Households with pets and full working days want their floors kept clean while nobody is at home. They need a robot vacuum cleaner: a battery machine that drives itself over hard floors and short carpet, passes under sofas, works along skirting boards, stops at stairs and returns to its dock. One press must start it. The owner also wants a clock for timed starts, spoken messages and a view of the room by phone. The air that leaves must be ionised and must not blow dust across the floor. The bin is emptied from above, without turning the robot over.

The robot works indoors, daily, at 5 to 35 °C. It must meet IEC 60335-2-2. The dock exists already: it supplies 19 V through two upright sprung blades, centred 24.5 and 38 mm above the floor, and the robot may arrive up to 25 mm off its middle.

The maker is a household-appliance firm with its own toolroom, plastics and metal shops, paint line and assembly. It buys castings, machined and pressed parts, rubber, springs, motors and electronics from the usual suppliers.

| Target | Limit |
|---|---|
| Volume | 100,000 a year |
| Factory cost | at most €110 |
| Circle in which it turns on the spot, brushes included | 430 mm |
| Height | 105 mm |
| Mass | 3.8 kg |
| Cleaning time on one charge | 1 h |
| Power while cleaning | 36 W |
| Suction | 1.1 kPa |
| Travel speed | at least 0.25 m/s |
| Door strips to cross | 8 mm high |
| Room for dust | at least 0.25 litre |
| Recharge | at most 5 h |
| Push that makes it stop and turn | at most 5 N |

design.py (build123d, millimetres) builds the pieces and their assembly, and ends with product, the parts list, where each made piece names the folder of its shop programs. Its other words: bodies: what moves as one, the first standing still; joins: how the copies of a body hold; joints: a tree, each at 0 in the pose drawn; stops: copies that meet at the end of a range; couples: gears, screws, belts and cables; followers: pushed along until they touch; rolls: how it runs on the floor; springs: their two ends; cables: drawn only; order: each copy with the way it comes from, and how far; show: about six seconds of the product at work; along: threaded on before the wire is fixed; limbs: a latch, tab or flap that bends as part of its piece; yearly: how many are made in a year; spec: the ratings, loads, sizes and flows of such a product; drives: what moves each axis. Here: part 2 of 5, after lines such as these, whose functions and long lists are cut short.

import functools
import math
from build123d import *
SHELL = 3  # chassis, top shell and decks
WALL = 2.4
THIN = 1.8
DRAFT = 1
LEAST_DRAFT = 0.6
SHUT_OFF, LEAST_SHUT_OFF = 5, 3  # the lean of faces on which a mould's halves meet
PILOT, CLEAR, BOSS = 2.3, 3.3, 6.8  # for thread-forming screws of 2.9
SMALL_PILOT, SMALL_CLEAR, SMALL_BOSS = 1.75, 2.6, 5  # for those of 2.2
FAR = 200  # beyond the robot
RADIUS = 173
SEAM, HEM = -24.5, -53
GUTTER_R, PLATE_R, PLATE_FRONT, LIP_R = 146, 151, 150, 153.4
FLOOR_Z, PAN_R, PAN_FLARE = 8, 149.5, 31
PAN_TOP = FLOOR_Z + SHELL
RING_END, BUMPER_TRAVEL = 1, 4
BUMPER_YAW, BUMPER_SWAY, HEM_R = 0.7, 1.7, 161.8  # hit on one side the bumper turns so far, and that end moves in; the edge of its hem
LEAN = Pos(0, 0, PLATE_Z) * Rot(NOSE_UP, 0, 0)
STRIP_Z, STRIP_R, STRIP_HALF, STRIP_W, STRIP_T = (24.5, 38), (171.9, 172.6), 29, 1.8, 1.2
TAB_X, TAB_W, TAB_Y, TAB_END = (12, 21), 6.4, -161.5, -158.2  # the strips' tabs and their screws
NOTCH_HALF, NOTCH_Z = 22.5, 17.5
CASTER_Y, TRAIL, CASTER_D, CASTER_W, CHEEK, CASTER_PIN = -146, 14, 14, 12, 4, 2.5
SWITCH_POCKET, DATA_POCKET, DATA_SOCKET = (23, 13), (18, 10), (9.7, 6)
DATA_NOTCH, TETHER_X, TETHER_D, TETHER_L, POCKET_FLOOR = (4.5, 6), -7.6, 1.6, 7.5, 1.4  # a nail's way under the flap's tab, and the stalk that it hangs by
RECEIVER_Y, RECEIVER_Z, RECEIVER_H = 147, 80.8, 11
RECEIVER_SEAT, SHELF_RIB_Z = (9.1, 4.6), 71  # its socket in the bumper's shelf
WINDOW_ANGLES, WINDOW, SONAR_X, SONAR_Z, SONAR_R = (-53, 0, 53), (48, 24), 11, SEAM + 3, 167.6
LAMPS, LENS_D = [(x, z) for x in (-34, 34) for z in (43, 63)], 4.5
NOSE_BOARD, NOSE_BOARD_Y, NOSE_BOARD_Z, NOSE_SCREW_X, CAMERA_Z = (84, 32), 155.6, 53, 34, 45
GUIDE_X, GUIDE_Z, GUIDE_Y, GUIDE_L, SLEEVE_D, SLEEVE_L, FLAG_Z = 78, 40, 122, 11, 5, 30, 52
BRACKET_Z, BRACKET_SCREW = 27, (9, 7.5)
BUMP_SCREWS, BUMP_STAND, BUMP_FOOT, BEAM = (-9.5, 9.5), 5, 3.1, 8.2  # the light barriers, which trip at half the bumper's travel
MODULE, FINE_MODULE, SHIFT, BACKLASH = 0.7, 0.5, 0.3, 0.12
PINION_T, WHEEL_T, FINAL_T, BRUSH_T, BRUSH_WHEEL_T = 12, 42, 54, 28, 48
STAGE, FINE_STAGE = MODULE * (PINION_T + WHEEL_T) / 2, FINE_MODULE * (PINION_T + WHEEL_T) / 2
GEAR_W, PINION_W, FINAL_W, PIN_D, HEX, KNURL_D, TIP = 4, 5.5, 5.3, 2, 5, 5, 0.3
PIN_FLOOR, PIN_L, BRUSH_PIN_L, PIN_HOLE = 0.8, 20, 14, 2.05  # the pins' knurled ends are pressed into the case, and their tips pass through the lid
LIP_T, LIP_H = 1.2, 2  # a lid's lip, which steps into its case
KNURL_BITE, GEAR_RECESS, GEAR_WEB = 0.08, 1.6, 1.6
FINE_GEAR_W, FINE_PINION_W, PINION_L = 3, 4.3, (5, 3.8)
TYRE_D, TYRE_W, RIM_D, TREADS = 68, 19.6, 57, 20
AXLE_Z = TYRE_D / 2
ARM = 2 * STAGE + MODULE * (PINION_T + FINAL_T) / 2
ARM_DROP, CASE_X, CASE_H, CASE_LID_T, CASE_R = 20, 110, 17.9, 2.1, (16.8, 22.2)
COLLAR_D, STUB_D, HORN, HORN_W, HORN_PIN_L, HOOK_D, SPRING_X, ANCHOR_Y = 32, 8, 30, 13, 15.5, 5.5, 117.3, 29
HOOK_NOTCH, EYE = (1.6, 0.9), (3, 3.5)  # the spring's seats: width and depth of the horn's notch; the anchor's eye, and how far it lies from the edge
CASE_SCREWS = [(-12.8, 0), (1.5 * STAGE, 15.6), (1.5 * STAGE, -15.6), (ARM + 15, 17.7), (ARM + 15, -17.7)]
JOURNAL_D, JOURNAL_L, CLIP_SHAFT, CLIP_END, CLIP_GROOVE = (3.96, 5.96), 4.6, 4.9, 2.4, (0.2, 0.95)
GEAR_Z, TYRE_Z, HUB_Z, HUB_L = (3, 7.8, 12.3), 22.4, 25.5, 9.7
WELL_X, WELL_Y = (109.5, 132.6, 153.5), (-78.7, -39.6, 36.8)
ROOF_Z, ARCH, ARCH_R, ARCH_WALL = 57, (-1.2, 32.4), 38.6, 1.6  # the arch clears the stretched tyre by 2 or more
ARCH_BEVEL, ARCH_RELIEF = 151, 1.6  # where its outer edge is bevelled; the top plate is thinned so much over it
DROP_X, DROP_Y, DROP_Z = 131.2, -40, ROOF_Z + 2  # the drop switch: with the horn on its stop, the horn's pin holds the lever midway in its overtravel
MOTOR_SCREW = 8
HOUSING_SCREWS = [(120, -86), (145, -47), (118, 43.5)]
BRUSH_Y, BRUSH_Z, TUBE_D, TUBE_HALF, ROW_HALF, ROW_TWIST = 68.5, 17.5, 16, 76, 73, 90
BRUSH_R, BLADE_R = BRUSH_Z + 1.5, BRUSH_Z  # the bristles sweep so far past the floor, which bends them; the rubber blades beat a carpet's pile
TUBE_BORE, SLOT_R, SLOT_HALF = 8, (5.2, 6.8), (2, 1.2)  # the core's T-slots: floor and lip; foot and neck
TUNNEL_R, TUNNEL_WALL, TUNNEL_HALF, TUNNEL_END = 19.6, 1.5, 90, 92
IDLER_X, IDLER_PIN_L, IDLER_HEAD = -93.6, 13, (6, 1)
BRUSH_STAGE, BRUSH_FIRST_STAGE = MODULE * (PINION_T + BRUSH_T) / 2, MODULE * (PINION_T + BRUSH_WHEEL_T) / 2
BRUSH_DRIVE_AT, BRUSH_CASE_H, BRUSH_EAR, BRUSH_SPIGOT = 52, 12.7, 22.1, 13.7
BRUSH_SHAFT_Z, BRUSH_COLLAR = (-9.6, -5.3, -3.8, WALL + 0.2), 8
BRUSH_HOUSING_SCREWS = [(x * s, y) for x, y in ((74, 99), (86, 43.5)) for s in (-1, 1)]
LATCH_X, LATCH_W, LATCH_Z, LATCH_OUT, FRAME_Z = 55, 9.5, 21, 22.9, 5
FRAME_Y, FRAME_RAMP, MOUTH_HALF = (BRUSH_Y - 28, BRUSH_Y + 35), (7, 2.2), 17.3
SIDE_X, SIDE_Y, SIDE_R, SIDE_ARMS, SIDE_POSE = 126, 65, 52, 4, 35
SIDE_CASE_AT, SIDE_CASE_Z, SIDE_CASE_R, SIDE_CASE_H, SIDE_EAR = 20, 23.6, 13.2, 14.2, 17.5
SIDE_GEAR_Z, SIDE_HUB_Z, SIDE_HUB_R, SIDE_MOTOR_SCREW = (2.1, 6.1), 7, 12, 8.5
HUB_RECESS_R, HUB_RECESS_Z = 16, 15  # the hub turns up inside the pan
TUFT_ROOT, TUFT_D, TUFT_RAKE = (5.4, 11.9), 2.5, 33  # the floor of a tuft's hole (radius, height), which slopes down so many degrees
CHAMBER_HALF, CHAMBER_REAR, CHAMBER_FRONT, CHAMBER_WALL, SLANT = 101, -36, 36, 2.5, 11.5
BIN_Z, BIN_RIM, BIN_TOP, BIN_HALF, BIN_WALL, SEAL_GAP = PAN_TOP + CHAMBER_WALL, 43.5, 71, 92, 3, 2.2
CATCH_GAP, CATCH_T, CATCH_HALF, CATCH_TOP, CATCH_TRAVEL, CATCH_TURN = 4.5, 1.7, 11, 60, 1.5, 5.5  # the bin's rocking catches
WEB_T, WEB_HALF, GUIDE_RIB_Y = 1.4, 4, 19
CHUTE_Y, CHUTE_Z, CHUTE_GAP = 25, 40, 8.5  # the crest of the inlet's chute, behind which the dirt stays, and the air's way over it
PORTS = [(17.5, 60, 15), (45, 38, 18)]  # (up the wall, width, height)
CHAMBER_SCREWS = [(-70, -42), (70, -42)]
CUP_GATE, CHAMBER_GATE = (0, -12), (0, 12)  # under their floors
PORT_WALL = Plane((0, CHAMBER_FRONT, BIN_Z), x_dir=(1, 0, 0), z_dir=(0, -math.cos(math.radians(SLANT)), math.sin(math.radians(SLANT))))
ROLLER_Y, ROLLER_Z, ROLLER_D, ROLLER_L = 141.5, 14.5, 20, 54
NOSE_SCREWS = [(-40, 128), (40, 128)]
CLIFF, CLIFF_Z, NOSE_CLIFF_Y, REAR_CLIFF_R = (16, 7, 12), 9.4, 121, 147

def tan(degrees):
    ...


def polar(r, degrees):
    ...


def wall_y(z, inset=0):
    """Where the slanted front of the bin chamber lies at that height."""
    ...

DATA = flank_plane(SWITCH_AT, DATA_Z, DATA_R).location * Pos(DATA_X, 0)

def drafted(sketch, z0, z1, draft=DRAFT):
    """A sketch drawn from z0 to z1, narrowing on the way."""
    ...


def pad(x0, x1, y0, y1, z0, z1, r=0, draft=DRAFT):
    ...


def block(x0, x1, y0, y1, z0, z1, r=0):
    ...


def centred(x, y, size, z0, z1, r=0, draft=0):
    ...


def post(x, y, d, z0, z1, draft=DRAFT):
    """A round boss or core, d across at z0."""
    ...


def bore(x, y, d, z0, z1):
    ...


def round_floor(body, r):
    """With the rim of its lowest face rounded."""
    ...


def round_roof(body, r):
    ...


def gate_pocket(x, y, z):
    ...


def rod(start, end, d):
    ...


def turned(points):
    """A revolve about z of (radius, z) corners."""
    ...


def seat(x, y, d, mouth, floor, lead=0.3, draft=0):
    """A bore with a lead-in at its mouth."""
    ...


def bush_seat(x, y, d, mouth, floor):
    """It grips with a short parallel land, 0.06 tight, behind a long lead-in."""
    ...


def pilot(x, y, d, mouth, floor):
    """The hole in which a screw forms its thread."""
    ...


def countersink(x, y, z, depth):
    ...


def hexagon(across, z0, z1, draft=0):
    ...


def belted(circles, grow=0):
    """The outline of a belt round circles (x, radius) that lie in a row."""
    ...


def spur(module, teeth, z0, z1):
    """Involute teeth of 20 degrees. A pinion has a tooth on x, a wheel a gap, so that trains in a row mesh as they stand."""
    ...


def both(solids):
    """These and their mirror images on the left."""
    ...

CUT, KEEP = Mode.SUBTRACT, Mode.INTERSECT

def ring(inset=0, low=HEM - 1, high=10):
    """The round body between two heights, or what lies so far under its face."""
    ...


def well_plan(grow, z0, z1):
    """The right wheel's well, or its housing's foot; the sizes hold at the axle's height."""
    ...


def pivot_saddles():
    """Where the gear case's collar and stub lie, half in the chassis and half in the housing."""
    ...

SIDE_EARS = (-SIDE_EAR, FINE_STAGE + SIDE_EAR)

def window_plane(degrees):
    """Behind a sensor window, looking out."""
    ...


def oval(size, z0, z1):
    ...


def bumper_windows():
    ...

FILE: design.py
def receiver_socket():
    return seat(0, RECEIVER_Y, RECEIVER_SEAT[0], RECEIVER_Z, RECEIVER_Z - RECEIVER_SEAT[1])


def make_bumper():
    back = Plane.XZ  # its z points to the tail
    guide_end, flag_end = GUIDE_Y + SLEEVE_L - GUIDE_L, GUIDE_Y + BUMP_STAND + BEAM + BUMPER_TRAVEL / 2
    with BuildPart() as bumper:
        add(LEAN * (ring() - ring(WALL) - bore(0, 0, 2 * LIP_R, -10, 10) - bore(0, 0, 2 * HEM_R, HEM - 1, HEM + 5)))
        add(block(-FAR, FAR, RING_END + BUMPER_TRAVEL, FAR, 0, 99), mode=KEEP)
        # guide bosses, flags for the switches, bosses for the nose board
        guide = post(GUIDE_X, GUIDE_Z, 8, -156, -guide_end) + [centred(GUIDE_X, GUIDE_Z, rib, -156, -guide_end, 0, LEAST_DRAFT) for rib in ((11.6, 1.7), (1.7, 11.6))]  # the spring sits on its ribs
        inner = both([guide, centred(GUIDE_X, FLAG_Z, (2, 6), -156, -flag_end, 0, LEAST_DRAFT)])
        inner += [post(x, NOSE_BOARD_Z, SMALL_BOSS + 0.4, -172, -NOSE_BOARD_Y) for x in (-NOSE_SCREW_X, NOSE_SCREW_X)]
        add([back * s & LEAN * ring(WALL / 2) for s in inner])
        with BuildSketch(Plane.XY.offset(RECEIVER_Z - WALL)):  # shelf of the receiver
            with Locations((0, RECEIVER_Y + 0.75)):
                Trapezoid(18, 15.5, 88, rotation=180)
        extrude(amount=WALL)
        # a closed socket between two deep ribs passes a knock on the receiver to the wall
        under = lambda x0, x1, low: back * pad(x0, x1, low, RECEIVER_Z - 1, -168, 6.7 - RECEIVER_Y, 0, LEAST_DRAFT)
        for within in (ring(WALL / 2), bore(0, 0, 2 * LIP_R + 1, -20, 10)):
            add([s & LEAN * within for s in (*both([under(5.2, 7.6, SHELF_RIB_Z)]), under(-6, 6, RECEIVER_Z - RECEIVER_SEAT[1]))])
        add([receiver_socket(), block(-7.2, 7.2, 130, RECEIVER_Y + 7.2, RECEIVER_Z, 84)], mode=CUT)
        add([back * pilot(x, GUIDE_Z, PILOT, -guide_end, -guide_end - 8.5) for x in (-GUIDE_X, GUIDE_X)] + [back * pilot(x, NOSE_BOARD_Z, SMALL_PILOT, -NOSE_BOARD_Y, -167.5) for x in (-NOSE_SCREW_X, NOSE_SCREW_X)], mode=CUT)
        add([*bumper_windows(), *(back * bore(x, z, 6.4, -180, -158) for x, z in LAMPS)], mode=CUT)
    return bumper.part


def make_sensor_window():
    """Built looking along z, with the robot's axis at its origin. The slots let the sound out."""
    layer = lambda outer, inner: window_plane(0).to_local_coords(ring(outer) - ring(inner))
    sonars = [(x, SONAR_Z - SEAM) for x in (-SONAR_X, SONAR_X)]
    with BuildPart() as window:
        add([layer(WALL + 0.1, 4) & oval((WINDOW[0] + 6, WINDOW[1] + 6), 150, 180), layer(1.2, 3) & oval((WINDOW[0] - 0.4, WINDOW[1] - 0.4), 150, 180)])
        add([post(x, y, 13, 169.4, SONAR_R - 5) for x, y in sonars])
        add([seat(x, y, 10.2, SONAR_R - 5, SONAR_R, draft=LEAST_DRAFT) + post(x, y, 8.6, SONAR_R - 1, SONAR_R + 1.6, 3) for x, y in sonars], mode=CUT)
        add([centred(x, y + dy, (long, 1.4), SONAR_R, 180, 0.6) for x, y in sonars for dy, long in ((-2.6, 5.4), (0, 8), (2.6, 5.4))], mode=CUT)
    return window.part


def make_camera_window():
    """The middle window has an opening for the lens."""
    lens = (LEAN * window_plane(0).location).inverse() * Pos(0, SONAR_R, CAMERA_Z)
    with BuildPart() as window:
        add(make_sensor_window())
        add(post(0, lens.position.Y, LENS_D, SONAR_R - 3, RADIUS), mode=CUT)
    return window.part


def make_receiver_cap():
    """The hollow cone on top turns the dock's beam down to the receiver."""
    h = RECEIVER_H
    with BuildPart() as cap:
        with BuildSketch(Plane.XZ):
            Polygon((2.9, -5), (4.45, -5), (4.5, 0), (6.7, 0), (7, h - 4), (9.3, h - 1.4), (9.3, h), (7.6, h), (4.6, h - 3.2), (0, h - 5), (0, h - 8), (2.8, h - 8), align=None)
        revolve(axis=Axis.Z)
    return cap.part


def make_bumper_bracket():
    """Built with z toward the tail from its front face, round the guide sleeve. The hub's nose carries the spring and takes a knock; its bore is waisted, so that the bumper can turn."""
    foot, up, nose = BRACKET_Z - GUIDE_Z, FLAG_Z - GUIDE_Z, GUIDE_L + BUMPER_TRAVEL - SLEEVE_L
    with BuildPart() as bracket:
        add(block(-14, 14, foot, up + 4.5, 0, WALL, 1))
        add([post(0, 0, 9, 1, GUIDE_L), pad(-14, 14, foot, foot + WALL, WALL, GUIDE_L + 1, 0, LEAST_DRAFT), pad(-0.8, 0.8, foot + 1, -3, 1, GUIDE_L - 1)])
        add([post(0, 0, 8.5, 0, nose, LEAST_DRAFT), *(post(x, up, BOSS, 0, -BUMP_STAND) for x in BUMP_SCREWS)])
        add([seat(0, 0, SLEEVE_D + 0.3 + 2 * abs(end) * tan(DRAFT), end, 0, 0.2, DRAFT) for end in (nose, GUIDE_L)], mode=CUT)
        add([pilot(x, up, PILOT, -BUMP_STAND, WALL) for x in BUMP_SCREWS], mode=CUT)
        for x in (-BRACKET_SCREW[0], BRACKET_SCREW[0]):
            add([rod((x, foot - 1, BRACKET_SCREW[1]), (x, foot + 3, BRACKET_SCREW[1]), CLEAR), block(x - CLEAR / 2, x + CLEAR / 2, foot - 1, foot + 3, BRACKET_SCREW[1], 20)], mode=CUT)
    return bracket.part


def charging_strip(r, tab):
    """A curved edge on two tabs, which are screwed down inside."""
    with BuildPart() as strip:
        with BuildSketch() as plan:
            with Locations((0, 0.5)):
                Circle(r)
                Circle(r - STRIP_W, mode=CUT)
            with Locations((0, -r)):
                Rectangle(2 * STRIP_HALF, 30, mode=KEEP)
            with Locations((-tab, TAB_END), (tab, TAB_END)):
                Rectangle(TAB_W, TAB_END + math.sqrt((r - STRIP_W) ** 2 - (tab - TAB_W / 2) ** 2) - 0.4, align=(Align.CENTER, Align.MAX))
            fillet([v for v in plan.vertices() if abs(v.X) > STRIP_HALF - 1 or v.Y > TAB_Y], 0.75)
            with Locations((-tab, TAB_Y), (tab, TAB_Y)):
                Circle(SMALL_CLEAR / 2, mode=CUT)
        extrude(amount=STRIP_T)
    return strip.part


def make_lower_strip():
    return charging_strip(STRIP_R[0], TAB_X[0])


def make_upper_strip():
    return charging_strip(STRIP_R[1], TAB_X[1])


def make_data_flap():
    """A soft plug over the data socket, built looking out of its pocket. A nail lifts the tab at one end; at the other it hangs by a barbed stalk."""
    skin = lambda inset: DATA.inverse() * LEAN * ring(inset, high=SEAM)
    r = TETHER_D / 2
    with BuildPart() as flap:
        add(centred(0, 0, (DATA_POCKET[0] + 0.2, DATA_POCKET[1] + 0.2), 11, 0, 1.5, DRAFT) & skin(0.3))
        add(centred(0, 0, (DATA_POCKET[0] - 3.4, DATA_POCKET[1] - 3), -1, 11, 0.6, DRAFT) & skin(1.9), mode=CUT)
        add((centred(DATA_POCKET[0] / 2, 0, (DATA_NOTCH[0], DATA_NOTCH[1] - 1), 0, 11, 1) & skin(0.3)) - skin(1.6))
        add(Pos(TETHER_X, 0) * turned([(0, 11), (r, 11), (r, -TETHER_L), (r + 0.5, -TETHER_L), (r + 0.5, -TETHER_L - 0.5), (r - 0.2, -TETHER_L - 2), (0, -TETHER_L - 2)]) & skin(1))
    return flap.part


# ---------------------------------------------------------------- gears


def compound(module, wide, long, teeth=WHEEL_T):
    """A wheel with the next stage's pinion on it."""
    with BuildPart() as gear:
        add([spur(module, teeth, 0, wide), spur(module, PINION_T, wide, wide + long)])
        rim, hub = module * (teeth / 2 - 4.2), module * PINION_T / 2 - 0.5
        add(turned([(hub, -1), (rim, -1), (rim - 0.1, wide - GEAR_WEB), (hub + 0.1, wide - GEAR_WEB)]), mode=CUT)
        add(seat(0, 0, PIN_D + 0.15, 0, wide + long, 0.2), mode=CUT)
    return gear.part


def make_compound_gear():
    return compound(MODULE, GEAR_W, PINION_W)


def make_brush_compound_gear():
    return compound(MODULE, GEAR_W, PINION_W, BRUSH_WHEEL_T)


def make_fine_compound_gear():
    return compound(FINE_MODULE, FINE_GEAR_W, FINE_PINION_W)


def pinion(module, shaft, long):
    with BuildPart() as gear:
        add(spur(module, PINION_T, 0, long))
        add(seat(0, 0, shaft - KNURL_BITE, 0, long, 0.2), mode=CUT)  # pressed on the motor's knurl
    return gear.part


def make_motor_pinion():
    return pinion(MODULE, DC_MOTOR_SHAFT, PINION_L[0])


def make_fine_pinion():
    return pinion(FINE_MODULE, 2, PINION_L[1])


def output_gear(teeth):
    with BuildPart() as gear:
        add(spur(MODULE, teeth, 0, FINAL_W))
        rim = MODULE * (teeth / 2 - 4.2)
        for mouth, floor in ((-1, GEAR_RECESS), (FINAL_W + 1, FINAL_W - GEAR_RECESS)):
            add(turned([(5, mouth), (rim, mouth), (rim - 0.1, floor), (5.1, floor)]), mode=CUT)
        add([seat(0, 0, KNURL_D - KNURL_BITE, mouth, FINAL_W / 2) for mouth in (0, FINAL_W)], mode=CUT)  # pressed on a knurl
    return gear.part


def make_final_gear():
    return output_gear(FINAL_T)


def make_brush_gear():
    return output_gear(BRUSH_T)


# ---------------------------------------------------------------- wheel module


def gear_tub(circles, wall, floor, high):
    """A gear case that parts at its floor; circles give the outside there."""
    with BuildPart() as tub:
        add(drafted(belted(circles), 0, high))
        add(round_floor(drafted(belted(circles, (high - floor) * tan(DRAFT) - wall), high, floor), wall / 2), mode=CUT)
    return tub.part


def tub_lip(circles, wall, floor, high):
    """It steps from a lid into that tub with 0.1 of play, and its taper leads it in."""
    inside = (high - floor) * tan(DRAFT) - wall
    return drafted(belted(circles, inside - 0.1), high, high - LIP_H, 5) - drafted(belted(circles, inside - 0.2 - LIP_T), high, high - LIP_H, 0)


def motor_holes(x):
    """For a 385 motor: boss 10, two M2.5 on 16."""
    return [seat(x, 0, 10.1, 0, WALL), bore(x, MOTOR_SCREW, 2.8, -1, WALL), bore(x, -MOTOR_SCREW, 2.8, -1, WALL)]


WHEEL_CASE, CASE_WALL = [(0, CASE_R[0]), (ARM, CASE_R[1])], 2.1


def hook_notch(reach=HOOK_D):
    """The spring's hook lies in it, behind the horn's pin."""
    z = SPRING_X - CASE_X
    return block(-reach, HOOK_NOTCH[1] - HOOK_D / 2, HORN - 4, HORN + 4, z - HOOK_NOTCH[0] / 2, z + HOOK_NOTCH[0] / 2)


def make_right_gear_case():
    r, hook = HOOK_D / 2, SPRING_X - CASE_X
    with BuildPart() as case:
        add(gear_tub(WHEEL_CASE, CASE_WALL, WALL, CASE_H))
        add(turned([(DC_MOTOR_D / 2 + 0.3, 0), (COLLAR_D / 2, 0), (COLLAR_D / 2, -2.8), (COLLAR_D / 2 - 0.3, -3.4), (DC_MOTOR_D / 2 + 0.5, -3.4)]))
        with BuildSketch() as horn:  # its pin takes the spring and works the drop switch
            with Locations((0, HORN + 4.5)):
                Rectangle(HORN_W, HORN + 6.1 - CASE_R[0], align=(Align.CENTER, Align.MAX))
            fillet(horn.vertices().group_by(Axis.Y)[-1], 4)
        extrude(amount=3)
        add(Pos(0, HORN) * turned([(0, 3), (r + 0.5, 3), (r, 3.5), (r - 0.1, hook + 2.7), (2, hook + 3.3), (1.86, HORN_PIN_L), (0, HORN_PIN_L)]))
        add([pad(-1, 1, CASE_R[0] - 1, HORN, 2, hook - 1.4), pad(0.5 - HORN_W / 2, 0, HORN - 1, HORN + 1, 2, hook - 1.6)])  # gussets, up to the hook
        add(hook_notch(), mode=CUT)
        add([post(x, y, SMALL_BOSS, 0, CASE_H) for x, y in CASE_SCREWS])
        add([post(STAGE, 0, 5.6, 1, GEAR_Z[0] - 0.2), post(2 * STAGE, 0, 5.8, 1, GEAR_Z[1] - 0.2), post(ARM, 0, 12.2, 1, GEAR_Z[2] - 0.2)])
        add([*motor_holes(0), *(seat(x, 0, PIN_D - KNURL_BITE, z - 0.2, PIN_FLOOR, 0.2) for x, z in zip((STAGE, 2 * STAGE), GEAR_Z))], mode=CUT)
        add([bush_seat(ARM, 0, 8, GEAR_Z[2] - 0.2, GEAR_Z[2] - 4.2), post(ARM, 0, 6.6, 9, WALL), *(pilot(x, y, SMALL_PILOT, CASE_H, CASE_H - 9) for x, y in CASE_SCREWS)], mode=CUT)
    return case.part


def make_left_gear_case():
    with BuildPart() as case:
        add(mirror(make_right_gear_case(), Plane.XZ, mode=Mode.PRIVATE))
    return case.part


def make_gear_case_lid():
    """Its lip locates it and carries the wheel's load into the case; two of its five screws stand beside the axle's bush."""
    top, stub_end = CASE_H + CASE_LID_T, WELL_X[1] - CASE_X - 0.3
    pins = [(x, z + GEAR_W + PINION_W + 0.2) for x, z in zip((STAGE, 2 * STAGE), GEAR_Z)]
    with BuildPart() as lid:
        add([drafted(belted(WHEEL_CASE, -0.3), CASE_H, top, 0), *(bore(x, y, SMALL_BOSS, CASE_H, top) for x, y in CASE_SCREWS[-2:])])
        add(tub_lip(WHEEL_CASE, CASE_WALL, WALL, CASE_H) - block(ARM - 10, FAR, -FAR, FAR, 0, CASE_H) - [centred(x, y, (SMALL_BOSS + 1.6, SMALL_BOSS + 1.6), 0, CASE_H) for x, y in CASE_SCREWS])
        for x, z in pins:
            add([post(x, 0, 5.6, top - 1, z), bore(x, 0, 5.6, top - 1, top + 0.8)])
        add([post(ARM, 0, 14.2, top - 1, HUB_Z - 0.3), post(0, 0, 11, top - 1, stub_end), bore(0, 0, STUB_D, top, stub_end + 3)])
        add([bush_seat(ARM, 0, 10, CASE_H, CASE_H + 6), bore(ARM, 0, 7, CASE_H, 30), post(0, 0, 5, CASE_H - 1, stub_end + 1.4)], mode=CUT)
        add([*(seat(x, 0, PIN_HOLE, z, top + 1, 0.6) for x, z in pins), *(bore(x, y, SMALL_CLEAR, CASE_H, top) for x, y in CASE_SCREWS)], mode=CUT)
    return lid.part


def make_axle():
    """The gear sits on a knurl, the wheel on a hexagon; the groove takes an E-clip DIN 6799 4."""
    gear, end = GEAR_Z[2], HUB_Z + HUB_L
    with BuildPart() as axle:
        add([bore(0, 0, JOURNAL_D[0], gear - JOURNAL_L, gear), bore(0, 0, CLIP_SHAFT, end, end + CLIP_END)])
        add([bore(0, 0, KNURL_D, gear, gear + FINAL_W), bore(0, 0, JOURNAL_D[1], gear + FINAL_W, HUB_Z), hexagon(HEX, HUB_Z, end)])
        chamfer([axle.edges().sort_by(Axis.Z)[k] for k in (0, -1)], TIP)
        add(tube(6, 4, end + CLIP_GROOVE[0], end + CLIP_GROOVE[1]), mode=CUT)
    return axle.part


def tyre_keys():
    """Ribs across the rim; they key the tyre."""
    return [Rot(0, 0, a) * pad(RIM_D / 2 - 1, RIM_D / 2 + 1.2, -1.2, 1.2, TYRE_Z + 1, TYRE_Z + TYRE_W - 3, 0, LEAST_DRAFT) for a in range(30, 360, 60)]


def make_wheel():
    r, web, end = RIM_D / 2, HUB_Z + HUB_L - 2.2, TYRE_Z + TYRE_W
    with BuildPart() as wheel:
        with BuildSketch(Plane.XZ) as section:
            Polygon((0, HUB_Z), (5.2, HUB_Z), (5.4, web - 0.2), (r - 2.3, web - 0.2), (r - 2.1, TYRE_Z), (r + 1.5, TYRE_Z), (r + 1.5, TYRE_Z + 1.5), (r + 0.1, TYRE_Z + 1.5), (r - 0.1, end - 0.4), (r - 0.5, end), (r - 2.1, end), (r - 2.3, web + 2.2), (0, web + 2.2), align=None)
            fillet([v for v in section.vertices() if v.X > 0 and web - 1 < v.Y < web + 3], WALL / 2)  # where the web meets rim and hub
        revolve(axis=Axis.Z)
        with PolarLocations(0, 6):
            add(pad(4.5, r - 1.5, -0.75, 0.75, web, HUB_Z + 0.6, 0, LEAST_DRAFT))
        add(tyre_keys())
        add([hexagon(HEX + 0.28, HUB_Z, HUB_Z + HUB_L, LEAST_DRAFT), post(0, 0, 6.6, HUB_Z - 0.01, HUB_Z + 0.7, 45)], mode=CUT)
    return wheel.part


def make_tyre():
    """Staggered block treads; it is stretched 2 % over the rim."""
    r, R, end = RIM_D / 2, TYRE_D / 2, TYRE_Z + TYRE_W
    with BuildPart() as tyre:
        with BuildSketch(Plane.XZ) as section:
            Polygon((r - 0.5, TYRE_Z + 1.5), (r + 0.85, TYRE_Z + 1.5), (r + 0.9, TYRE_Z), (R, TYRE_Z), (R, end), (r - 0.7, end), align=None)
            chamfer(section.vertices().group_by(Axis.X)[-1], 1)
        revolve(axis=Axis.Z)
        add(tyre_keys(), mode=CUT)
        for turn, edge in ((0, TYRE_Z - 1), (180 / TREADS, end + 1)):
            with PolarLocations(0, TREADS, turn):
                add(block(R - 2.2, R + 1, -1.9, 1.9, edge, TYRE_Z + TYRE_W / 2), mode=CUT)
    return tyre.part


def anchor_eye(reach=SPRING_X + 2):
    y, z = ANCHOR_Y + EYE[1], AXLE_Z + HORN
    return rod((SPRING_X - 1.5, y, z), (reach, y, z), EYE[0])


def make_right_wheel_housing():
    """It covers the well, holds the pivot down and stops the arm at both ends. Collars under its rear ears locate it on the chassis's bosses."""
    (x0, x1, x2), (y0, y1, y2) = WELL_X, WELL_Y
    bevel = lambda grow: Pos(ARCH_BEVEL, 0, ARCH[1] + ARCH_R) * Rot(0, 45, 0) * block(-30, 30, -FAR, FAR, grow, 30)
    drum = lambda r, inner, outer: rod((100, *ARCH), (FAR, *ARCH), 2 * r) & pad(inner, outer, -FAR, FAR, AXLE_Z - 1, 80, 0, LEAST_DRAFT)
    arch, hollow = drum(ARCH_R + ARCH_WALL, x1 - 3.4, FAR) & well_plan(2, AXLE_Z, 80), drum(ARCH_R, x1 - 1.4, x2)
    hollow = hollow.fillet(ARCH_WALL / 2, hollow.edges().filter_by(GeomType.ELLIPSE)) & pad(0, FAR, y1, y2, AXLE_Z - 1, 80, 0, LEAST_DRAFT)
    boss_top = BOSS - 2 * (AXLE_Z - 9) * tan(LEAST_DRAFT)
    box = lambda grow: well_plan(grow, AXLE_Z - (grow == 0), ROOF_Z + grow) & pad(0, x1 + grow + 0.5, -FAR, FAR, AXLE_Z - 1, 80, 0, LEAST_DRAFT)
    horn_stop = -ARM + HORN_W / 2 / math.cos(math.radians(ARM_DROP)) + (ROOF_Z + 2 - AXLE_Z) * tan(ARM_DROP)
    peg, screw = DROP_X - LEVER_SWITCH_PITCH / 2, DROP_X + LEVER_SWITCH_PITCH / 2
    with BuildPart() as housing:
        add([arch - bevel(ARCH_WALL), box(2)])
        for (x, y), way in zip(HOUSING_SCREWS, (1, 1, -1)):
            add(centred(x, y + way * 2, (9.2, 13.2), AXLE_Z, AXLE_Z + WALL, 3))
        add([bore(x, y, boss_top + 2.4, AXLE_Z, AXLE_Z - 1.6) - seat(x, y, boss_top + 0.1, AXLE_Z - 1.6, AXLE_Z) for x, y in HOUSING_SCREWS[:2]])
        add(pad(x0 - 1.65, x0 - 0.05, y0 + 3, ANCHOR_Y + 4, ROOF_Z + 1, AXLE_Z + HORN + 4))  # a fence keeps the harnesses from horn and spring
        add(pad(SPRING_X - 1.5, SPRING_X + 1.5, ANCHOR_Y, y2 + 1.6, ROOF_Z + 1, AXLE_Z + HORN + 4.5) - anchor_eye())  # the spring hooks into this fin, which stands on the front wall
        on_roof = housing.edges().filter_by(Axis.Y).filter_by_position(Axis.Z, ROOF_Z + 1.9, ROOF_Z + 2.1)
        fillet(on_roof.filter_by_position(Axis.X, x0 - 1, x1 - 2), ARCH_WALL / 2)  # the roots of fence, fin and arch
        add([post(peg, DROP_Y, LEVER_SWITCH_HOLE - 0.05, ROOF_Z + 1, DROP_Z + LEVER_SWITCH_T, LEAST_DRAFT), post(screw, DROP_Y, SMALL_BOSS + 0.6, AXLE_Z, DROP_Z, LEAST_DRAFT)])  # the drop switch's peg and boss
        add([hollow - bevel(0), round_roof(box(0), 0.7), *pivot_saddles()], mode=CUT)
        add(block(CASE_X + 0.2, CASE_X + WALL, -3, 3, AXLE_Z + CASE_R[1], ROOF_Z + 1))
        add([block(CASE_X - 0.3, CASE_X + HORN_PIN_L + 0.8, -ARM - HORN_W / 2 - 0.8, horn_stop, ROOF_Z - 1, ROOF_Z + 3), pilot(screw, DROP_Y, SMALL_PILOT, DROP_Z, DROP_Z - 7.4)], mode=CUT)
        add([bore(x, y, CLEAR, AXLE_Z, AXLE_Z + WALL) for x, y in HOUSING_SCREWS], mode=CUT)
    return housing.part


def make_left_wheel_housing():
    with BuildPart() as housing:
        add(mirror(make_right_wheel_housing(), Plane.YZ, mode=Mode.PRIVATE))
    return housing.part


SPRING_D, SPRING_WIRE = (7.6, 10), (1, 0.6)  # at the wheels, at the bumper
WHEEL_SPRING_Y, WHEEL_SPRING_L, BUMPER_SPRING_L = HOOK_D / 2 - ARM, ARM + ANCHOR_Y - HOOK_D / 2 + 0.05, SLEEVE_L - GUIDE_L


def tube(outer, inner, z0, z1):
    with BuildPart() as body:
        with BuildSketch(Plane.XY.offset(z0)):
            Circle(outer / 2)
            Circle(inner / 2, mode=CUT)
        extrude(amount=z1 - z0)
    return body.part


def make_wheel_spring():
    return tube(SPRING_D[0], SPRING_D[0] - 2 * SPRING_WIRE[0], 0, WHEEL_SPRING_L)


def make_bumper_spring():
    return tube(SPRING_D[1], SPRING_D[1] - 2 * SPRING_WIRE[1], 0, BUMPER_SPRING_L)


# ---------------------------------------------------------------- caster and front roller


def make_caster_fork():
    """Built round its swivel, on the floor."""
    top, inner = NOTCH_Z - 0.5, CASTER_W / 2 + 1
    with BuildPart() as fork:
        with BuildSketch(Plane.XY.offset(top - WALL)):
            Circle(14)
            with Locations((0, -TRAIL + 4)):
                RectangleRounded(2 * (inner + CHEEK) + 0.4, 19.2, 3)
        extrude(amount=WALL)
        with BuildPart(mode=Mode.PRIVATE) as cheek:
            with BuildSketch(Plane.YZ.offset(inner)) as outline:
                Polygon((6, top - 1), (-TRAIL - 5.2, top - 1), (-TRAIL - 4.6, 2.2), (-TRAIL + 5, 2.2), align=None)
                fillet(outline.vertices().group_by(Axis.Y)[0], 4)
            extrude(amount=CHEEK, dir=(1, 0, 0))
            fillet([e for e in cheek.edges().group_by(Axis.X)[-1] if e.center().Z < top - 2], 1.6)
        add(both([cheek.part.solid() & pad(inner - 0.1, inner + CHEEK + 0.1, -40, 40, top, 0)]))
        add(post(0, 0, 9, top - 1, top - 9.2))
        add([seat(0, 0, SLEEVE_D + 0.42, top, 0, draft=0.8), rod((-20, -TRAIL, CASTER_D / 2), (20, -TRAIL, CASTER_D / 2), CASTER_PIN - 0.04)], mode=CUT)
    return fork.part


def make_caster_hub():
    w = CASTER_W / 2
    with BuildPart() as hub:
        with BuildSketch(Plane.XZ):
            Polygon((1.35, -w - 0.6), (2.6, -w - 0.6), (2.6, -w), (5.7, -w), (5.7, 1 - w), (4.9, 1 - w), (4.7, w), (2.6, w), (2.6, w + 0.6), (1.35, w + 0.6), align=None)
        revolve(axis=Axis.Z)
    return hub.part


def make_caster_tyre():
    with BuildPart() as tyre:
        add(tube(CASTER_D, 9.3, 1 - CASTER_W / 2, CASTER_W / 2 - 0.6))
        fillet(tyre.edges().filter_by(GeomType.CIRCLE).group_by(SortBy.RADIUS)[-1], 0.7)
    return tyre.part


def make_front_roller():
    """A barrel with a web in the middle, which carries the hub."""
    r, w = ROLLER_D / 2, ROLLER_L / 2
    with BuildPart() as roller:
        with BuildSketch(Plane.XZ):
            half = [(1.6, 0), (1.87, w + 0.4), (3.3, w + 0.4), (3.7, 1), (r - 2.3, 1), (r - 1.9, w), (r - 0.6, w)]
            Polygon(*half, (r, 0), *((x, -z) for x, z in reversed(half[1:])), align=None)
        revolve(axis=Axis.Z)
    return roller.part


def make_nose_cover():
    """Its prongs keep the front roller's pin in its slots."""
    half = ROLLER_L / 2
    with BuildPart() as cover:
        add(block(-46, 46, 112, ROLLER_Y + 3, FLOOR_Z - WALL, FLOOR_Z, 4) & bore(0, 0, 2 * PAN_R, 0, 9))
        add([block(-half - 1.2, half + 1.2, ROLLER_Y - 11, FAR, 0, 9, 1), centred(0, NOSE_CLIFF_Y, CLIFF, 0, 9, 1)], mode=CUT)
        add(both([pad(half + 1.6, half + 5.6, ROLLER_Y - 1.3, ROLLER_Y + 1.3, FLOOR_Z - 1, ROLLER_Z - 1.5)]))
        add([countersink(x, y, FLOOR_Z - WALL, WALL) for x, y in NOSE_SCREWS], mode=CUT)
    return cover.part


# ---------------------------------------------------------------- main brush

BRUSH_DRIVE = Plane((TUNNEL_END, BRUSH_Y, BRUSH_Z), x_dir=(0, *polar(1, BRUSH_DRIVE_AT)), z_dir=(1, 0, 0)).location

BRUSH_MOTOR = BRUSH_STAGE + BRUSH_FIRST_STAGE
BRUSH_CASE, BRUSH_CASE_WALL = [(0, 12.4), (BRUSH_STAGE, 19.6), (BRUSH_MOTOR, 15.2)], 1.7
BRUSH_EARS, BRUSH_CASE_SCREW = [(BRUSH_STAGE, -BRUSH_EAR), (BRUSH_STAGE, BRUSH_EAR)], (BRUSH_MOTOR + 11.6, 0)
FIN_T, MOUTH_GAP = 6.4, 1.4  # 2 mm foam is squeezed to this gap
THROAT_Y, THROAT_FLOOR, THROAT_ROOF = (38, 62), (23.2, 23.6), (39.4, 33.6)  # behind the mouth, and inside the tunnel


def throat():
    """The lower duct's passage, from the chamber's port to the brush."""
    with BuildPart() as passage:
        for y, low, high, wide in zip(THROAT_Y, THROAT_FLOOR, THROAT_ROOF, (PORTS[0][1], PORTS[0][1] - 1)):
            with BuildSketch(Plane.XZ.offset(-y)):
                with Locations((0, (low + high) / 2)):
                    RectangleRounded(wide, high - low, 2)
        loft(ruled=True)
    return passage.part


def throat_wall():
    half, low = PORTS[0][1] / 2 + WALL, THROAT_FLOOR[0] - 2
    with BuildPart() as wall:
        with BuildSketch(Plane.YZ):
            Polygon((THROAT_Y[0], low + 0.2), (THROAT_Y[1], low - 0.4), (THROAT_Y[1], THROAT_ROOF[1] + WALL), (THROAT_Y[0], THROAT_ROOF[0] + WALL), align=None)
        extrude(amount=half + 1, both=True)
        add(pad(-half, half, 0, FAR, low - 1, 50), mode=KEEP)
        add(PORT_WALL * block(-FAR, FAR, -FAR, FAR, -99, -CHAMBER_WALL - MOUTH_GAP), mode=KEEP)
    return wall.part


def tunnel(grow=0):
    r, half = TUNNEL_R + grow, TUNNEL_HALF + grow
    with BuildPart() as body:
        with BuildSketch(Plane.YZ):
            with BuildLine():
                arch = CenterArc((BRUSH_Y, BRUSH_Z), r, LEAST_DRAFT, 180 - 2 * LEAST_DRAFT)
                low = FLOOR_Z - (grow == 0)
                foot = r / math.cos(math.radians(LEAST_DRAFT)) + (BRUSH_Z - low) * tan(LEAST_DRAFT)
                Polyline(arch @ 1, (BRUSH_Y - foot, low), (BRUSH_Y + foot, low), arch @ 0)
            make_face()
        extrude(amount=half + 1, both=True)
        add(pad(-half - 0.3, TUNNEL_END + 0.5 if grow else half + 0.3, 0, FAR, 0, 50, 0, LEAST_DRAFT), mode=KEEP)
        ends = [edge for edge in body.edges() if abs(edge.center().X) > half - 1 and edge.center().Z > FLOOR_Z]
        fillet([edge for edge in ends if edge.center().X < 0 or not grow], TUNNEL_WALL / 2 + grow)
    return body.part


def idler_hood(grow=0):
    hood = pad(IDLER_X - 7.2 - grow, -TUNNEL_HALF + 1 - grow, BRUSH_Y - 4.2 - grow, BRUSH_Y + 4.2 + grow, FLOOR_Z - (grow == 0), BRUSH_Z + 4 + grow)
    return hood.fillet(THIN / 2 + grow, hood.edges().filter_by(lambda edge: edge.center().X < IDLER_X and edge.center().Z > FLOOR_Z + 1))


def make_brush_housing():
    with BuildPart() as housing:
        add([tunnel(TUNNEL_WALL), throat_wall(), idler_hood(THIN)])
        for x, y in BRUSH_EARS:  # fins for the gearbox's screws
            ear = (BRUSH_DRIVE * Pos(x, y)).position
            add(pad(TUNNEL_END - FIN_T, TUNNEL_END + 0.5, *sorted((ear.Y + math.copysign(3, ear.Y - BRUSH_Y), BRUSH_Y + (3 if ear.Y < BRUSH_Y else 12))), PAN_TOP + 0.4, ear.Z + 3.2, 0, LEAST_DRAFT))
        for x, y in BRUSH_HOUSING_SCREWS:
            add([post(x, y, BOSS, PAN_TOP, PAN_TOP + 9.4), pad(x - 0.8, x + 0.8, *sorted((y, BRUSH_Y)), PAN_TOP, PAN_TOP + 8)])
        for x in (-LATCH_X, LATCH_X):  # ledges for the frame's latches
            add(pad(x - 6, x + 6, BRUSH_Y - LATCH_OUT, BRUSH_Y + LATCH_OUT, LATCH_Z - WALL, LATCH_Z, 0, 0))
        add([tunnel(), throat(), idler_hood(), block(TUNNEL_END, FAR, 0, FAR, 0, 99)], mode=CUT)
        add([BRUSH_DRIVE * bore(0, 0, BRUSH_SPIGOT + 0.2, -4, 1), *(BRUSH_DRIVE * bore(x, y, SMALL_PILOT, -FIN_T - 0.5, 1) for x, y in BRUSH_EARS)], mode=CUT)
        add([pilot(x, y, PILOT, PAN_TOP, PAN_TOP + 8) for x, y in BRUSH_HOUSING_SCREWS], mode=CUT)
    return housing.part


SQUEEGEE, SQUEEGEE_Y = (2 * ROW_HALF, FRAME_Z + 2.1, 1.5), BRUSH_Y - 19.8  # its edge wipes the floor


def latch_taper(x):
    return centred(x, BRUSH_Y, (LATCH_W, 99), FRAME_Z, 30, 0, LEAST_SHUT_OFF)


def latch_reaches():
    """The room under each barb, which widens down to a window in the frame."""
    with BuildPart() as reach:
        with BuildSketch(Plane.YZ):
            for side in (-1, 1):
                corners = [(0.3, FRAME_Z), (0.3, LATCH_Z + 0.6), (-0.6, LATCH_Z + 0.6), (-0.6 - (LATCH_Z + 0.6 - FRAME_Z) * tan(LEAST_SHUT_OFF), FRAME_Z)]
                Polygon(*((BRUSH_Y + side * (LATCH_OUT + y), z) for y, z in corners[::side]), align=None)
        extrude(amount=FAR, both=True)
    return [room & latch_taper(x) for room in reach.solids() for x in (-LATCH_X, LATCH_X)]


def make_brush_frame():
    """It rims the suction opening, holds the idler's bush up and latches on the housing; the barbs' ramps let go to a pull of 14 N each."""
    with BuildPart() as frame:
        with BuildSketch(Plane.XY.offset(FRAME_Z)):
            with Locations((0, sum(FRAME_Y) / 2)):
                RectangleRounded(2 * TUNNEL_END - 2, FRAME_Y[1] - FRAME_Y[0], 4)
            with Locations((-95, BRUSH_Y)):
                RectangleRounded(18, 20, 3)
            with Locations((0, BRUSH_Y)):
                RectangleRounded(2 * TUNNEL_HALF - 6, 2 * MOUTH_HALF, 2, mode=CUT)
        extrude(amount=FLOOR_Z - FRAME_Z)
        for edge, way in zip(FRAME_Y, (1, -1)):  # both long edges are ramps, which slide over a sill
            with BuildSketch(Plane.YZ):
                Polygon((edge + way * FRAME_RAMP[0], FRAME_Z), (edge, FRAME_Z), (edge, FRAME_Z + FRAME_RAMP[1]), align=None)
            extrude(amount=FAR, both=True, mode=CUT)
        stop = IDLER_X - IDLER_HEAD[1] - 0.7
        add([pad(stop - 1, IDLER_X + 3.4, BRUSH_Y - 1.5, BRUSH_Y + 1.5, FLOOR_Z - 1, BRUSH_Z - 4), pad(stop - 2.6, stop, BRUSH_Y - 3.5, BRUSH_Y + 3.5, FLOOR_Z - 1, BRUSH_Z + 3, 0, LEAST_DRAFT)])
        add(latch_reaches(), mode=CUT)
        for side in (-1, 1):
            with BuildSketch(Plane.YZ) as hook:
                Polygon(*((BRUSH_Y + side * (LATCH_OUT + y), z) for y, z in ((0.3, 7), (2, 7), (1.6, LATCH_Z + 3), (0.6, LATCH_Z + 3), (-0.6, LATCH_Z + 1.1), (-0.6, LATCH_Z + 0.6), (0.1, LATCH_Z))), align=None)
            for x in (-LATCH_X, LATCH_X):
                add(Pos(x, 0) * extrude(hook.sketch, 5, both=True, mode=Mode.PRIVATE) & latch_taper(x))
        add(centred(0, SQUEEGEE_Y, (SQUEEGEE[0] + 0.2, SQUEEGEE[2] - 0.3), 0, FRAME_Z + 2), mode=CUT)
    return frame.part


def make_squeegee():
    with BuildPart() as strip:
        with BuildSketch():
            RectangleRounded(*SQUEEGEE[:2], 0.5)
        extrude(amount=SQUEEGEE[2])
    return strip.part


TWIST = ROW_TWIST / (2 * ROW_HALF)  # degrees a millimetre


def core_section():
    """The extrusion of the brush's core, with four T-slots."""
    (floor, lip), (foot, neck) = SLOT_R, SLOT_HALF
    with BuildSketch() as section:
        Circle(TUBE_D / 2)
        Circle(TUBE_BORE / 2, mode=CUT)
        with PolarLocations(0, 4):
            Polygon((floor, -foot), (lip, -foot), (lip, -neck), (TUBE_D, -neck), (TUBE_D, neck), (lip, neck), (lip, foot), (floor, foot), align=None, mode=CUT)
    return section.sketch


def twisted(section, half):
    """A section wound along z at the rows' twist."""
    start = Pos(0, 0, -half) * Rot(0, 0, (ROW_HALF - half) * TWIST) * section.face()
    return Solid.extrude_linear_with_rotation(start, (0, 0, -half), (0, 0, 2 * half), 2 * half * TWIST)


def make_brush_tube():
    """The strips are slid into its slots, and it is twisted with them."""
    return twisted(core_section(), TUBE_HALF)


CAP_FOOT = [(2.3, -8), (TUBE_BORE / 2 - 0.4, -8), (TUBE_BORE / 2 - 0.1, -7.4), (TUBE_BORE / 2 - 0.02, 0), (10, 0), (10, 1.6)]  # spigot and flange


def cap_dogs():
    """They stand in the ends of the core's slots, drive it and keep the strips in."""
    long = TUBE_HALF - ROW_HALF - 0.2
    return [Rot(0, 0, a + (TUBE_HALF - ROW_HALF - long / 2) * TWIST) * block(SLOT_R[0] + 0.2, SLOT_R[1] - 0.2, 0.2 - SLOT_HALF[0], SLOT_HALF[0] - 0.2, 0, -long) for a in range(0, 360, 90)]


def make_drive_cap():
    end = TUNNEL_END + BRUSH_SHAFT_Z[1] - 0.3 - TUBE_HALF
    with BuildPart() as cap:
        with BuildSketch(Plane.XZ):
            Polygon((0, -1), (2.1, -1), *CAP_FOOT, (5, 1.6), (4.8, end), (0, end), align=None)
        revolve(axis=Axis.Z)
        add(cap_dogs())
        add([hexagon(HEX + 0.2, end, 1.6, LEAST_DRAFT), post(0, 0, 6.8, end + 0.01, end - 0.7, 45)], mode=CUT)
    return cap.part


def make_idler_cap():
    """A headed pin is pressed into it, which keeps the bush on."""
    collar, floor = -IDLER_X - 4.3 - TUBE_HALF, -IDLER_X + 0.2 - IDLER_PIN_L - TUBE_HALF
    with BuildPart() as cap:
        with BuildSketch(Plane.XZ):
            Polygon((0, floor - 2), (1.9, floor - 2), *CAP_FOOT, (3.9, 1.6), (3.7, collar), (0, collar), align=None)
        revolve(axis=Axis.Z)
        add(cap_dogs())
        add(seat(0, 0, JOURNAL_D[0] - KNURL_BITE, collar, floor), mode=CUT)
    return cap.part


def make_idler_pin():
    """The origin lies under its head."""
    r, (head, high) = JOURNAL_D[0] / 2, IDLER_HEAD
    return turned([(0, -high), (head / 2 - 0.5, -high), (head / 2, 0.5 - high), (head / 2, 0), (r, 0), (r, IDLER_PIN_L - TIP), (r - TIP, IDLER_PIN_L), (0, IDLER_PIN_L)])


def brush_row(reach, tip):
    """A strip with a T-foot, wound as it lies in the core; so wide at its tip."""
    floor, lip, foot, neck = SLOT_R[0] + 0.1, SLOT_R[1] - 0.04, SLOT_HALF[0] - 0.1, SLOT_HALF[1] - 0.04
    a = math.degrees(math.asin(tip / 2 / reach))
    side = [(TUBE_D / 2 + 0.3, neck), (lip, neck), (lip, foot), (floor, foot)]
    with BuildSketch() as section:
        with BuildLine():
            outer = CenterArc((0, 0), reach, -a, 2 * a)
            Polyline(outer @ 1, *side, *((x, -y) for x, y in reversed(side)), outer @ 0)
        make_face()
    return twisted(section.sketch, ROW_HALF)


def make_bristle_row():
    return brush_row(BRUSH_R, 4.5)


def make_rubber_row():
    return brush_row(BLADE_R, 1.2)


def make_brush_shaft():
    """The collar bears on the bush's end; a knurl takes the gear, the hexagon the brush."""
    tip, collar, journal, gear = BRUSH_SHAFT_Z
    with BuildPart() as shaft:
        add([hexagon(HEX, tip, collar), bore(0, 0, BRUSH_COLLAR, collar, journal), bore(0, 0, JOURNAL_D[1], journal, gear), bore(0, 0, KNURL_D, gear, gear + FINAL_W)])
        chamfer(shaft.edges().sort_by(Axis.Z)[-1], TIP)
    return shaft.part


def make_brush_gear_case():
    with BuildPart() as case:
        add(gear_tub(BRUSH_CASE, BRUSH_CASE_WALL, THIN, BRUSH_CASE_H))
        add([post(0, 0, BRUSH_SPIGOT, 1, WALL), centred(BRUSH_MOTOR, 0, (13, 23), 1, WALL, 6, DRAFT)])  # pads for the bush and the motor's screws
        for x, y in BRUSH_EARS:
            add(post(x, y, 6.2, 0, BRUSH_CASE_H))
        add([post(0, 0, BRUSH_SPIGOT, 1, -3.6), post(BRUSH_STAGE, 0, 5, 1, WALL + 0.2), post(*BRUSH_CASE_SCREW, SMALL_BOSS, 1, BRUSH_CASE_H)])
        add([*motor_holes(BRUSH_MOTOR), bush_seat(0, 0, 10, -3.6, WALL), seat(BRUSH_STAGE, 0, PIN_D - KNURL_BITE, WALL + 0.2, PIN_FLOOR, 0.2), pilot(*BRUSH_CASE_SCREW, SMALL_PILOT, BRUSH_CASE_H, WALL)], mode=CUT)
        add([post(x, y, SMALL_CLEAR + 0.2, BRUSH_CASE_H, 0, DRAFT) for x, y in BRUSH_EARS], mode=CUT)
    return case.part


def make_brush_gear_lid():
    top = BRUSH_CASE_H + THIN
    with BuildPart() as lid:
        add([drafted(belted(BRUSH_CASE, -0.2), BRUSH_CASE_H, top, 0), *(bore(x, y, 5.8, BRUSH_CASE_H, top) for x, y in BRUSH_EARS), bore(BRUSH_STAGE, 0, 5, BRUSH_CASE_H - 0.2, top + 0.4)])
        add(tub_lip(BRUSH_CASE, BRUSH_CASE_WALL, THIN, BRUSH_CASE_H) - block(-5, BRUSH_MOTOR - 2, -FAR, FAR, 0, BRUSH_CASE_H) - centred(*BRUSH_CASE_SCREW, (SMALL_BOSS + 1.6, SMALL_BOSS + 1.6), 0, BRUSH_CASE_H))
        add([seat(BRUSH_STAGE, 0, PIN_HOLE, BRUSH_CASE_H - 0.2, top + 1, 0.4), *(bore(x, y, SMALL_CLEAR, 0, top) for x, y in (*BRUSH_EARS, BRUSH_CASE_SCREW))], mode=CUT)
    return lid.part


# ---------------------------------------------------------------- side brushes; x runs from the spindle to the motor

SIDE_CASE = [(0, SIDE_CASE_R), (FINE_STAGE, SIDE_CASE_R - 0.1)]
SPINDLE_D, SPINDLE_END, SLEEVE_DOWN = 7, SIDE_HUB_Z + 3.4 - SIDE_CASE_Z, 7.3


def make_side_gear_case():
    with BuildPart() as case:
        add(gear_tub(SIDE_CASE, THIN, THIN, SIDE_CASE_H))
        for x, way in zip(SIDE_EARS, (1, -1)):
            add([post(x, 0, 7.2, 0, SIDE_CASE_H), centred(x + way * 3.9, 0, (3, 1.8), 0, SIDE_CASE_H, 0, DRAFT)])
        add([post(0, 0, 10.6, 1, -SLEEVE_DOWN), post(FINE_STAGE, 0, 5.2, 1, -3.4)])
        add([seat(0, 0, SPINDLE_D + 0.2, THIN, -SLEEVE_DOWN - 0.5, draft=LEAST_DRAFT), seat(FINE_STAGE, 0, PIN_D - KNURL_BITE, THIN, -2.2, 0.2), *(post(x, 0, CLEAR + 0.2, SIDE_CASE_H, 0, DRAFT) for x in SIDE_EARS)], mode=CUT)
    return case.part


def make_side_gear_lid():
    top = SIDE_CASE_H + THIN
    with BuildPart() as lid:
        add([drafted(belted(SIDE_CASE, -0.25), SIDE_CASE_H, top, 0), centred(FINE_STAGE / 2, 0, (SIDE_EARS[1] - SIDE_EARS[0] + 7, 7), SIDE_CASE_H, top, 3.4)])
        add(bore(0, 0, 5, SIDE_CASE_H - 0.6, top))
        add([bore(0, 0, PIN_D - KNURL_BITE, 0, top), bore(FINE_STAGE, 0, 6.5, 0, top), *(bore(FINE_STAGE, y, 2.2, 0, top) for y in (-SIDE_MOTOR_SCREW, SIDE_MOTOR_SCREW)), *(bore(x, 0, CLEAR, 0, top) for x in SIDE_EARS)], mode=CUT)
    return lid.part


def make_side_spindle():
    """The last wheel with its spindle; it turns on the end of the first stage's pin."""
    z = SIDE_GEAR_Z[0]
    with BuildPart() as spindle:
        add([spur(FINE_MODULE, WHEEL_T, z, z + 3.5), bore(0, 0, 5, z, SIDE_GEAR_Z[1] - 0.2), post(0, 0, SPINDLE_D, z, -SLEEVE_DOWN - 0.3, LEAST_DRAFT), hexagon(HEX, SPINDLE_END, -SLEEVE_DOWN - 0.3)])
        add([seat(0, 0, PIN_D + 0.15, SIDE_GEAR_Z[1] - 0.2, -4.3, 0.2), pilot(0, 0, SMALL_PILOT, SPINDLE_END, SPINDLE_END + 7.6)], mode=CUT)
    return spindle.part


SIDE_HUB_RIM = SIDE_HUB_Z + 2.6
TUFT = Plane((TUFT_ROOT[0], 0, TUFT_ROOT[1]), x_dir=(0, 1, 0), z_dir=(math.cos(math.radians(TUFT_RAKE)), 0, -math.sin(math.radians(TUFT_RAKE))))
TUFT_TURNS = [Rot(0, 0, SIDE_POSE + k * 360 / SIDE_ARMS) for k in range(SIDE_ARMS)]


def side_hub_moulding():
    """Built on the floor, round its spindle: a shallow cone, whose rim lies above the pan's underside, with a lug for each tuft."""
    low, seat_z, r, top = SIDE_HUB_Z, SPINDLE_END + SIDE_CASE_Z, SIDE_HUB_R, SIDE_CASE_Z - SLEEVE_DOWN - 0.5
    with BuildPart() as hub:
        with BuildSketch(Plane.XZ):
            Polygon((SMALL_CLEAR / 2, seat_z - 1.4), (2.4, seat_z - 1.4), (2.5, low), (4.6, low), (r, SIDE_HUB_RIM), (r - 0.1, SIDE_HUB_RIM + 1.8), (4.8, low + 2.1), (4.5, top), (SMALL_CLEAR / 2, top), align=None)
        revolve(axis=Axis.Z)
        crown = turned([(4, low + 1), (r - 0.4, SIDE_HUB_RIM + 0.5), (r - 0.5, SIDE_HUB_RIM + 1.9), (7, HUB_RECESS_Z - 0.8), (4, HUB_RECESS_Z - 0.8)])
        add([turn * (pad(0, r, -2.3, 2.3, low, top) & crown) for turn in TUFT_TURNS])
        add(hexagon(HEX + 0.24, top + 0.1, seat_z, LEAST_DRAFT), mode=CUT)
    return hub.part


def make_side_hub():
    r = TUFT_D / 2
    with BuildPart() as hub:
        add(side_hub_moulding())
        add([turn * TUFT.location * turned([(0, -r * tan(31)), (r, 0), (r, 12), (0, 12)]) for turn in TUFT_TURNS], mode=CUT)  # drilled
    return hub.part


def make_tuft():
    """It is driven into its hole with a wire anchor."""
    with BuildPart() as tuft:
        for along in (0, 9):
            with BuildSketch(TUFT.offset(along)):
                Circle(TUFT_D / 2 + 0.05)
        for x, z, wide, high in ((21, 2.3, 3.6, 2.4), (30, 1.05, 4.5, 2.1), (SIDE_R, 1.1, 6.5, 2.2)):
            with BuildSketch(Plane.YZ.offset(x)):
                with Locations((0, z)):
                    Ellipse(wide / 2, high / 2)
        loft(ruled=True)
    return tuft.part


# ---------------------------------------------------------------- bin, ducts and blower


def wedge(half, rear, inset, z0, z1, r, flare=LEAST_DRAFT, rear_flare=LEAST_DRAFT, bevel=0):
    """A tub whose front lies inset behind the chamber's slanted wall; half and rear hold at the bin's floor. The edge at z0 may be bevelled."""
    with BuildPart() as body:
        for z, less in [(z0, bevel), (z0 + math.copysign(bevel, z1 - z0), 0), (z1, 0)][not bevel :]:
            with BuildSketch(Plane.XY.offset(z)):
                back, front = rear - (z - BIN_Z) * tan(rear_flare), wall_y(z, inset)
                with Locations((0, (back + front) / 2)):
                    RectangleRounded(2 * (half + (z - BIN_Z) * tan(flare) - less), front - back - 2 * less, r - less)
        loft(ruled=True)
    return body.part


def port(k, y0, y1, grow=0):
    """Cut level through the slanted wall."""
    up, wide, high = PORTS[k]
    return Plane.XZ * centred(0, PORT_WALL.from_local_coords((0, up)).Z, (wide + 2 * grow, high + 2 * grow), -y1, -y0, 3 + grow, LEAST_DRAFT)


def duct_socket(reach):
    return [port(1, 42, reach, THIN + 0.1), DUCT * (funnel(THIN + 0.03, -CHAMBER_WALL - 0.2) & block(-FAR, FAR, -FAR, FAR, -9, 0.5))]


def cover_port():
    return PORT_WALL * centred(0, PORTS[1][0], PORTS[1][1:], 0, 5.6, 3, 1.5)


def make_bin_chamber():
    t = CHAMBER_WALL
    with BuildPart() as chamber:
        add(round_floor(wedge(CHAMBER_HALF + t, CHAMBER_REAR - t, -t, PAN_TOP, 76, 7 + t), 1.5 * t))
        for x, y in CHAMBER_SCREWS:
            add(Plane.XZ * pad(x - BOSS / 2, x + BOSS / 2, PAN_TOP - 1, PAN_TOP + 9.4, -t - CHAMBER_REAR, BOSS / 2 - y) & block(-FAR, FAR, -FAR, 0, PAN_TOP, 99))
        add([round_floor(wedge(CHAMBER_HALF, CHAMBER_REAR, 0, BIN_Z, 77, 7), t / 2), LEAN * block(-FAR, FAR, -FAR, FAR, -SHELL, 20), port(0, 35, 60), *duct_socket(60)], mode=CUT)
        add(gate_pocket(*CUP_GATE, BIN_Z), mode=CUT)
        lead_in = Pos(BIN_HALF + 1, 0, BARB_Z + 3) * Rot(0, -55, 0) * block(-20, 20, -FAR, FAR, 0, 20)
        add(both([pad(BIN_HALF + 0.4, CHAMBER_HALF + 1, y - 0.9, y + 0.9, BIN_Z - 1, BIN_RIM - 3, 0, LEAST_DRAFT) - lead_in for y in (-GUIDE_RIB_Y, GUIDE_RIB_Y)]))  # they centre the bin
        add([pilot(x, y, PILOT, PAN_TOP, PAN_TOP + 8) for x, y in CHAMBER_SCREWS], mode=CUT)
    return chamber.part


BIN_REAR = CHAMBER_REAR + 0.3
BARB_Z, BARB_HALF, BARB_LAND, CUP_RIM = BIN_RIM - 14, 4.8, 0.6, BIN_RIM - SEAL_GAP
BIN_SIDE, RIM_GROW = BIN_HALF + (BIN_RIM - BIN_Z) * tan(LEAST_DRAFT), (CUP_RIM - BIN_Z) * tan(LEAST_DRAFT)
RIM_Y = BIN_REAR - RIM_GROW, wall_y(CUP_RIM, SEAL_GAP)


CATCH_X = BIN_SIDE + CATCH_GAP


def cup_port():
    return port(0, 30, 60) & PORT_WALL * block(-FAR, FAR, -FAR, FAR, -FAR, SEAL_GAP + BIN_WALL)


def chute(grow=0):
    """The ramp from the port's sill up to its crest, or the hollow under it."""
    sill, half = PORT_WALL.from_local_coords((0, PORTS[0][0])).Z - PORTS[0][2] / 2, PORTS[0][1] / 2
    foot = wall_y(sill, SEAL_GAP + BIN_WALL)
    slope = math.degrees(math.atan2(CHUTE_Z - sill, foot - CHUTE_Y))
    above = Pos(0, foot, sill) * Rot(-slope, 0, 0) * block(-half - 0.1, half + 0.1, -FAR, FAR, grow - WALL, FAR)
    body = pad(-half - grow, half + grow, CHUTE_Y - grow, FAR if grow else wall_y(BIN_Z - 1, SEAL_GAP + BIN_WALL), BIN_Z + (1 if grow else -1), CHUTE_Z, 0, LEAST_DRAFT)
    return (body & PORT_WALL * block(-FAR, FAR, -FAR, FAR, SEAL_GAP + BIN_WALL - grow / 2, FAR)) - above


def make_bin_cup():
    root, tip = BIN_HALF - 1, CATCH_X + 1
    with BuildPart() as cup:
        add(round_floor(wedge(BIN_HALF, BIN_REAR, SEAL_GAP, BIN_Z, CUP_RIM, 11), 1.5 * BIN_WALL))
        with BuildSketch(Plane.XZ) as barb:
            Polygon((root, BARB_Z), (tip, BARB_Z), (tip, BARB_Z + BARB_LAND), (tip - 1.3, BARB_Z + 3), (BIN_SIDE + 0.2, BARB_Z + 3), (BIN_SIDE + 0.1, CUP_RIM), (root, CUP_RIM), align=None)
        add(both([extrude(barb.sketch, 2 * BARB_HALF, both=True, mode=Mode.PRIVATE).solid() & pad(0, FAR, -BARB_HALF, BARB_HALF, BARB_Z, BIN_RIM, 0, -SHUT_OFF)]))
        room = wedge(BIN_HALF - BIN_WALL, BIN_REAR + BIN_WALL, SEAL_GAP + BIN_WALL, BIN_Z + BIN_WALL, BIN_RIM + 1, 11 - BIN_WALL)
        add(round_floor(room - chute(WALL), BIN_WALL / 2), mode=CUT)
        add([chute(), cup_port()], mode=CUT)
    return cup.part


def latch_windows():
    return both([block(CATCH_X, CATCH_X + 3, -5.3, 5.3, BARB_Z - 0.15, BARB_Z + 3.6)])
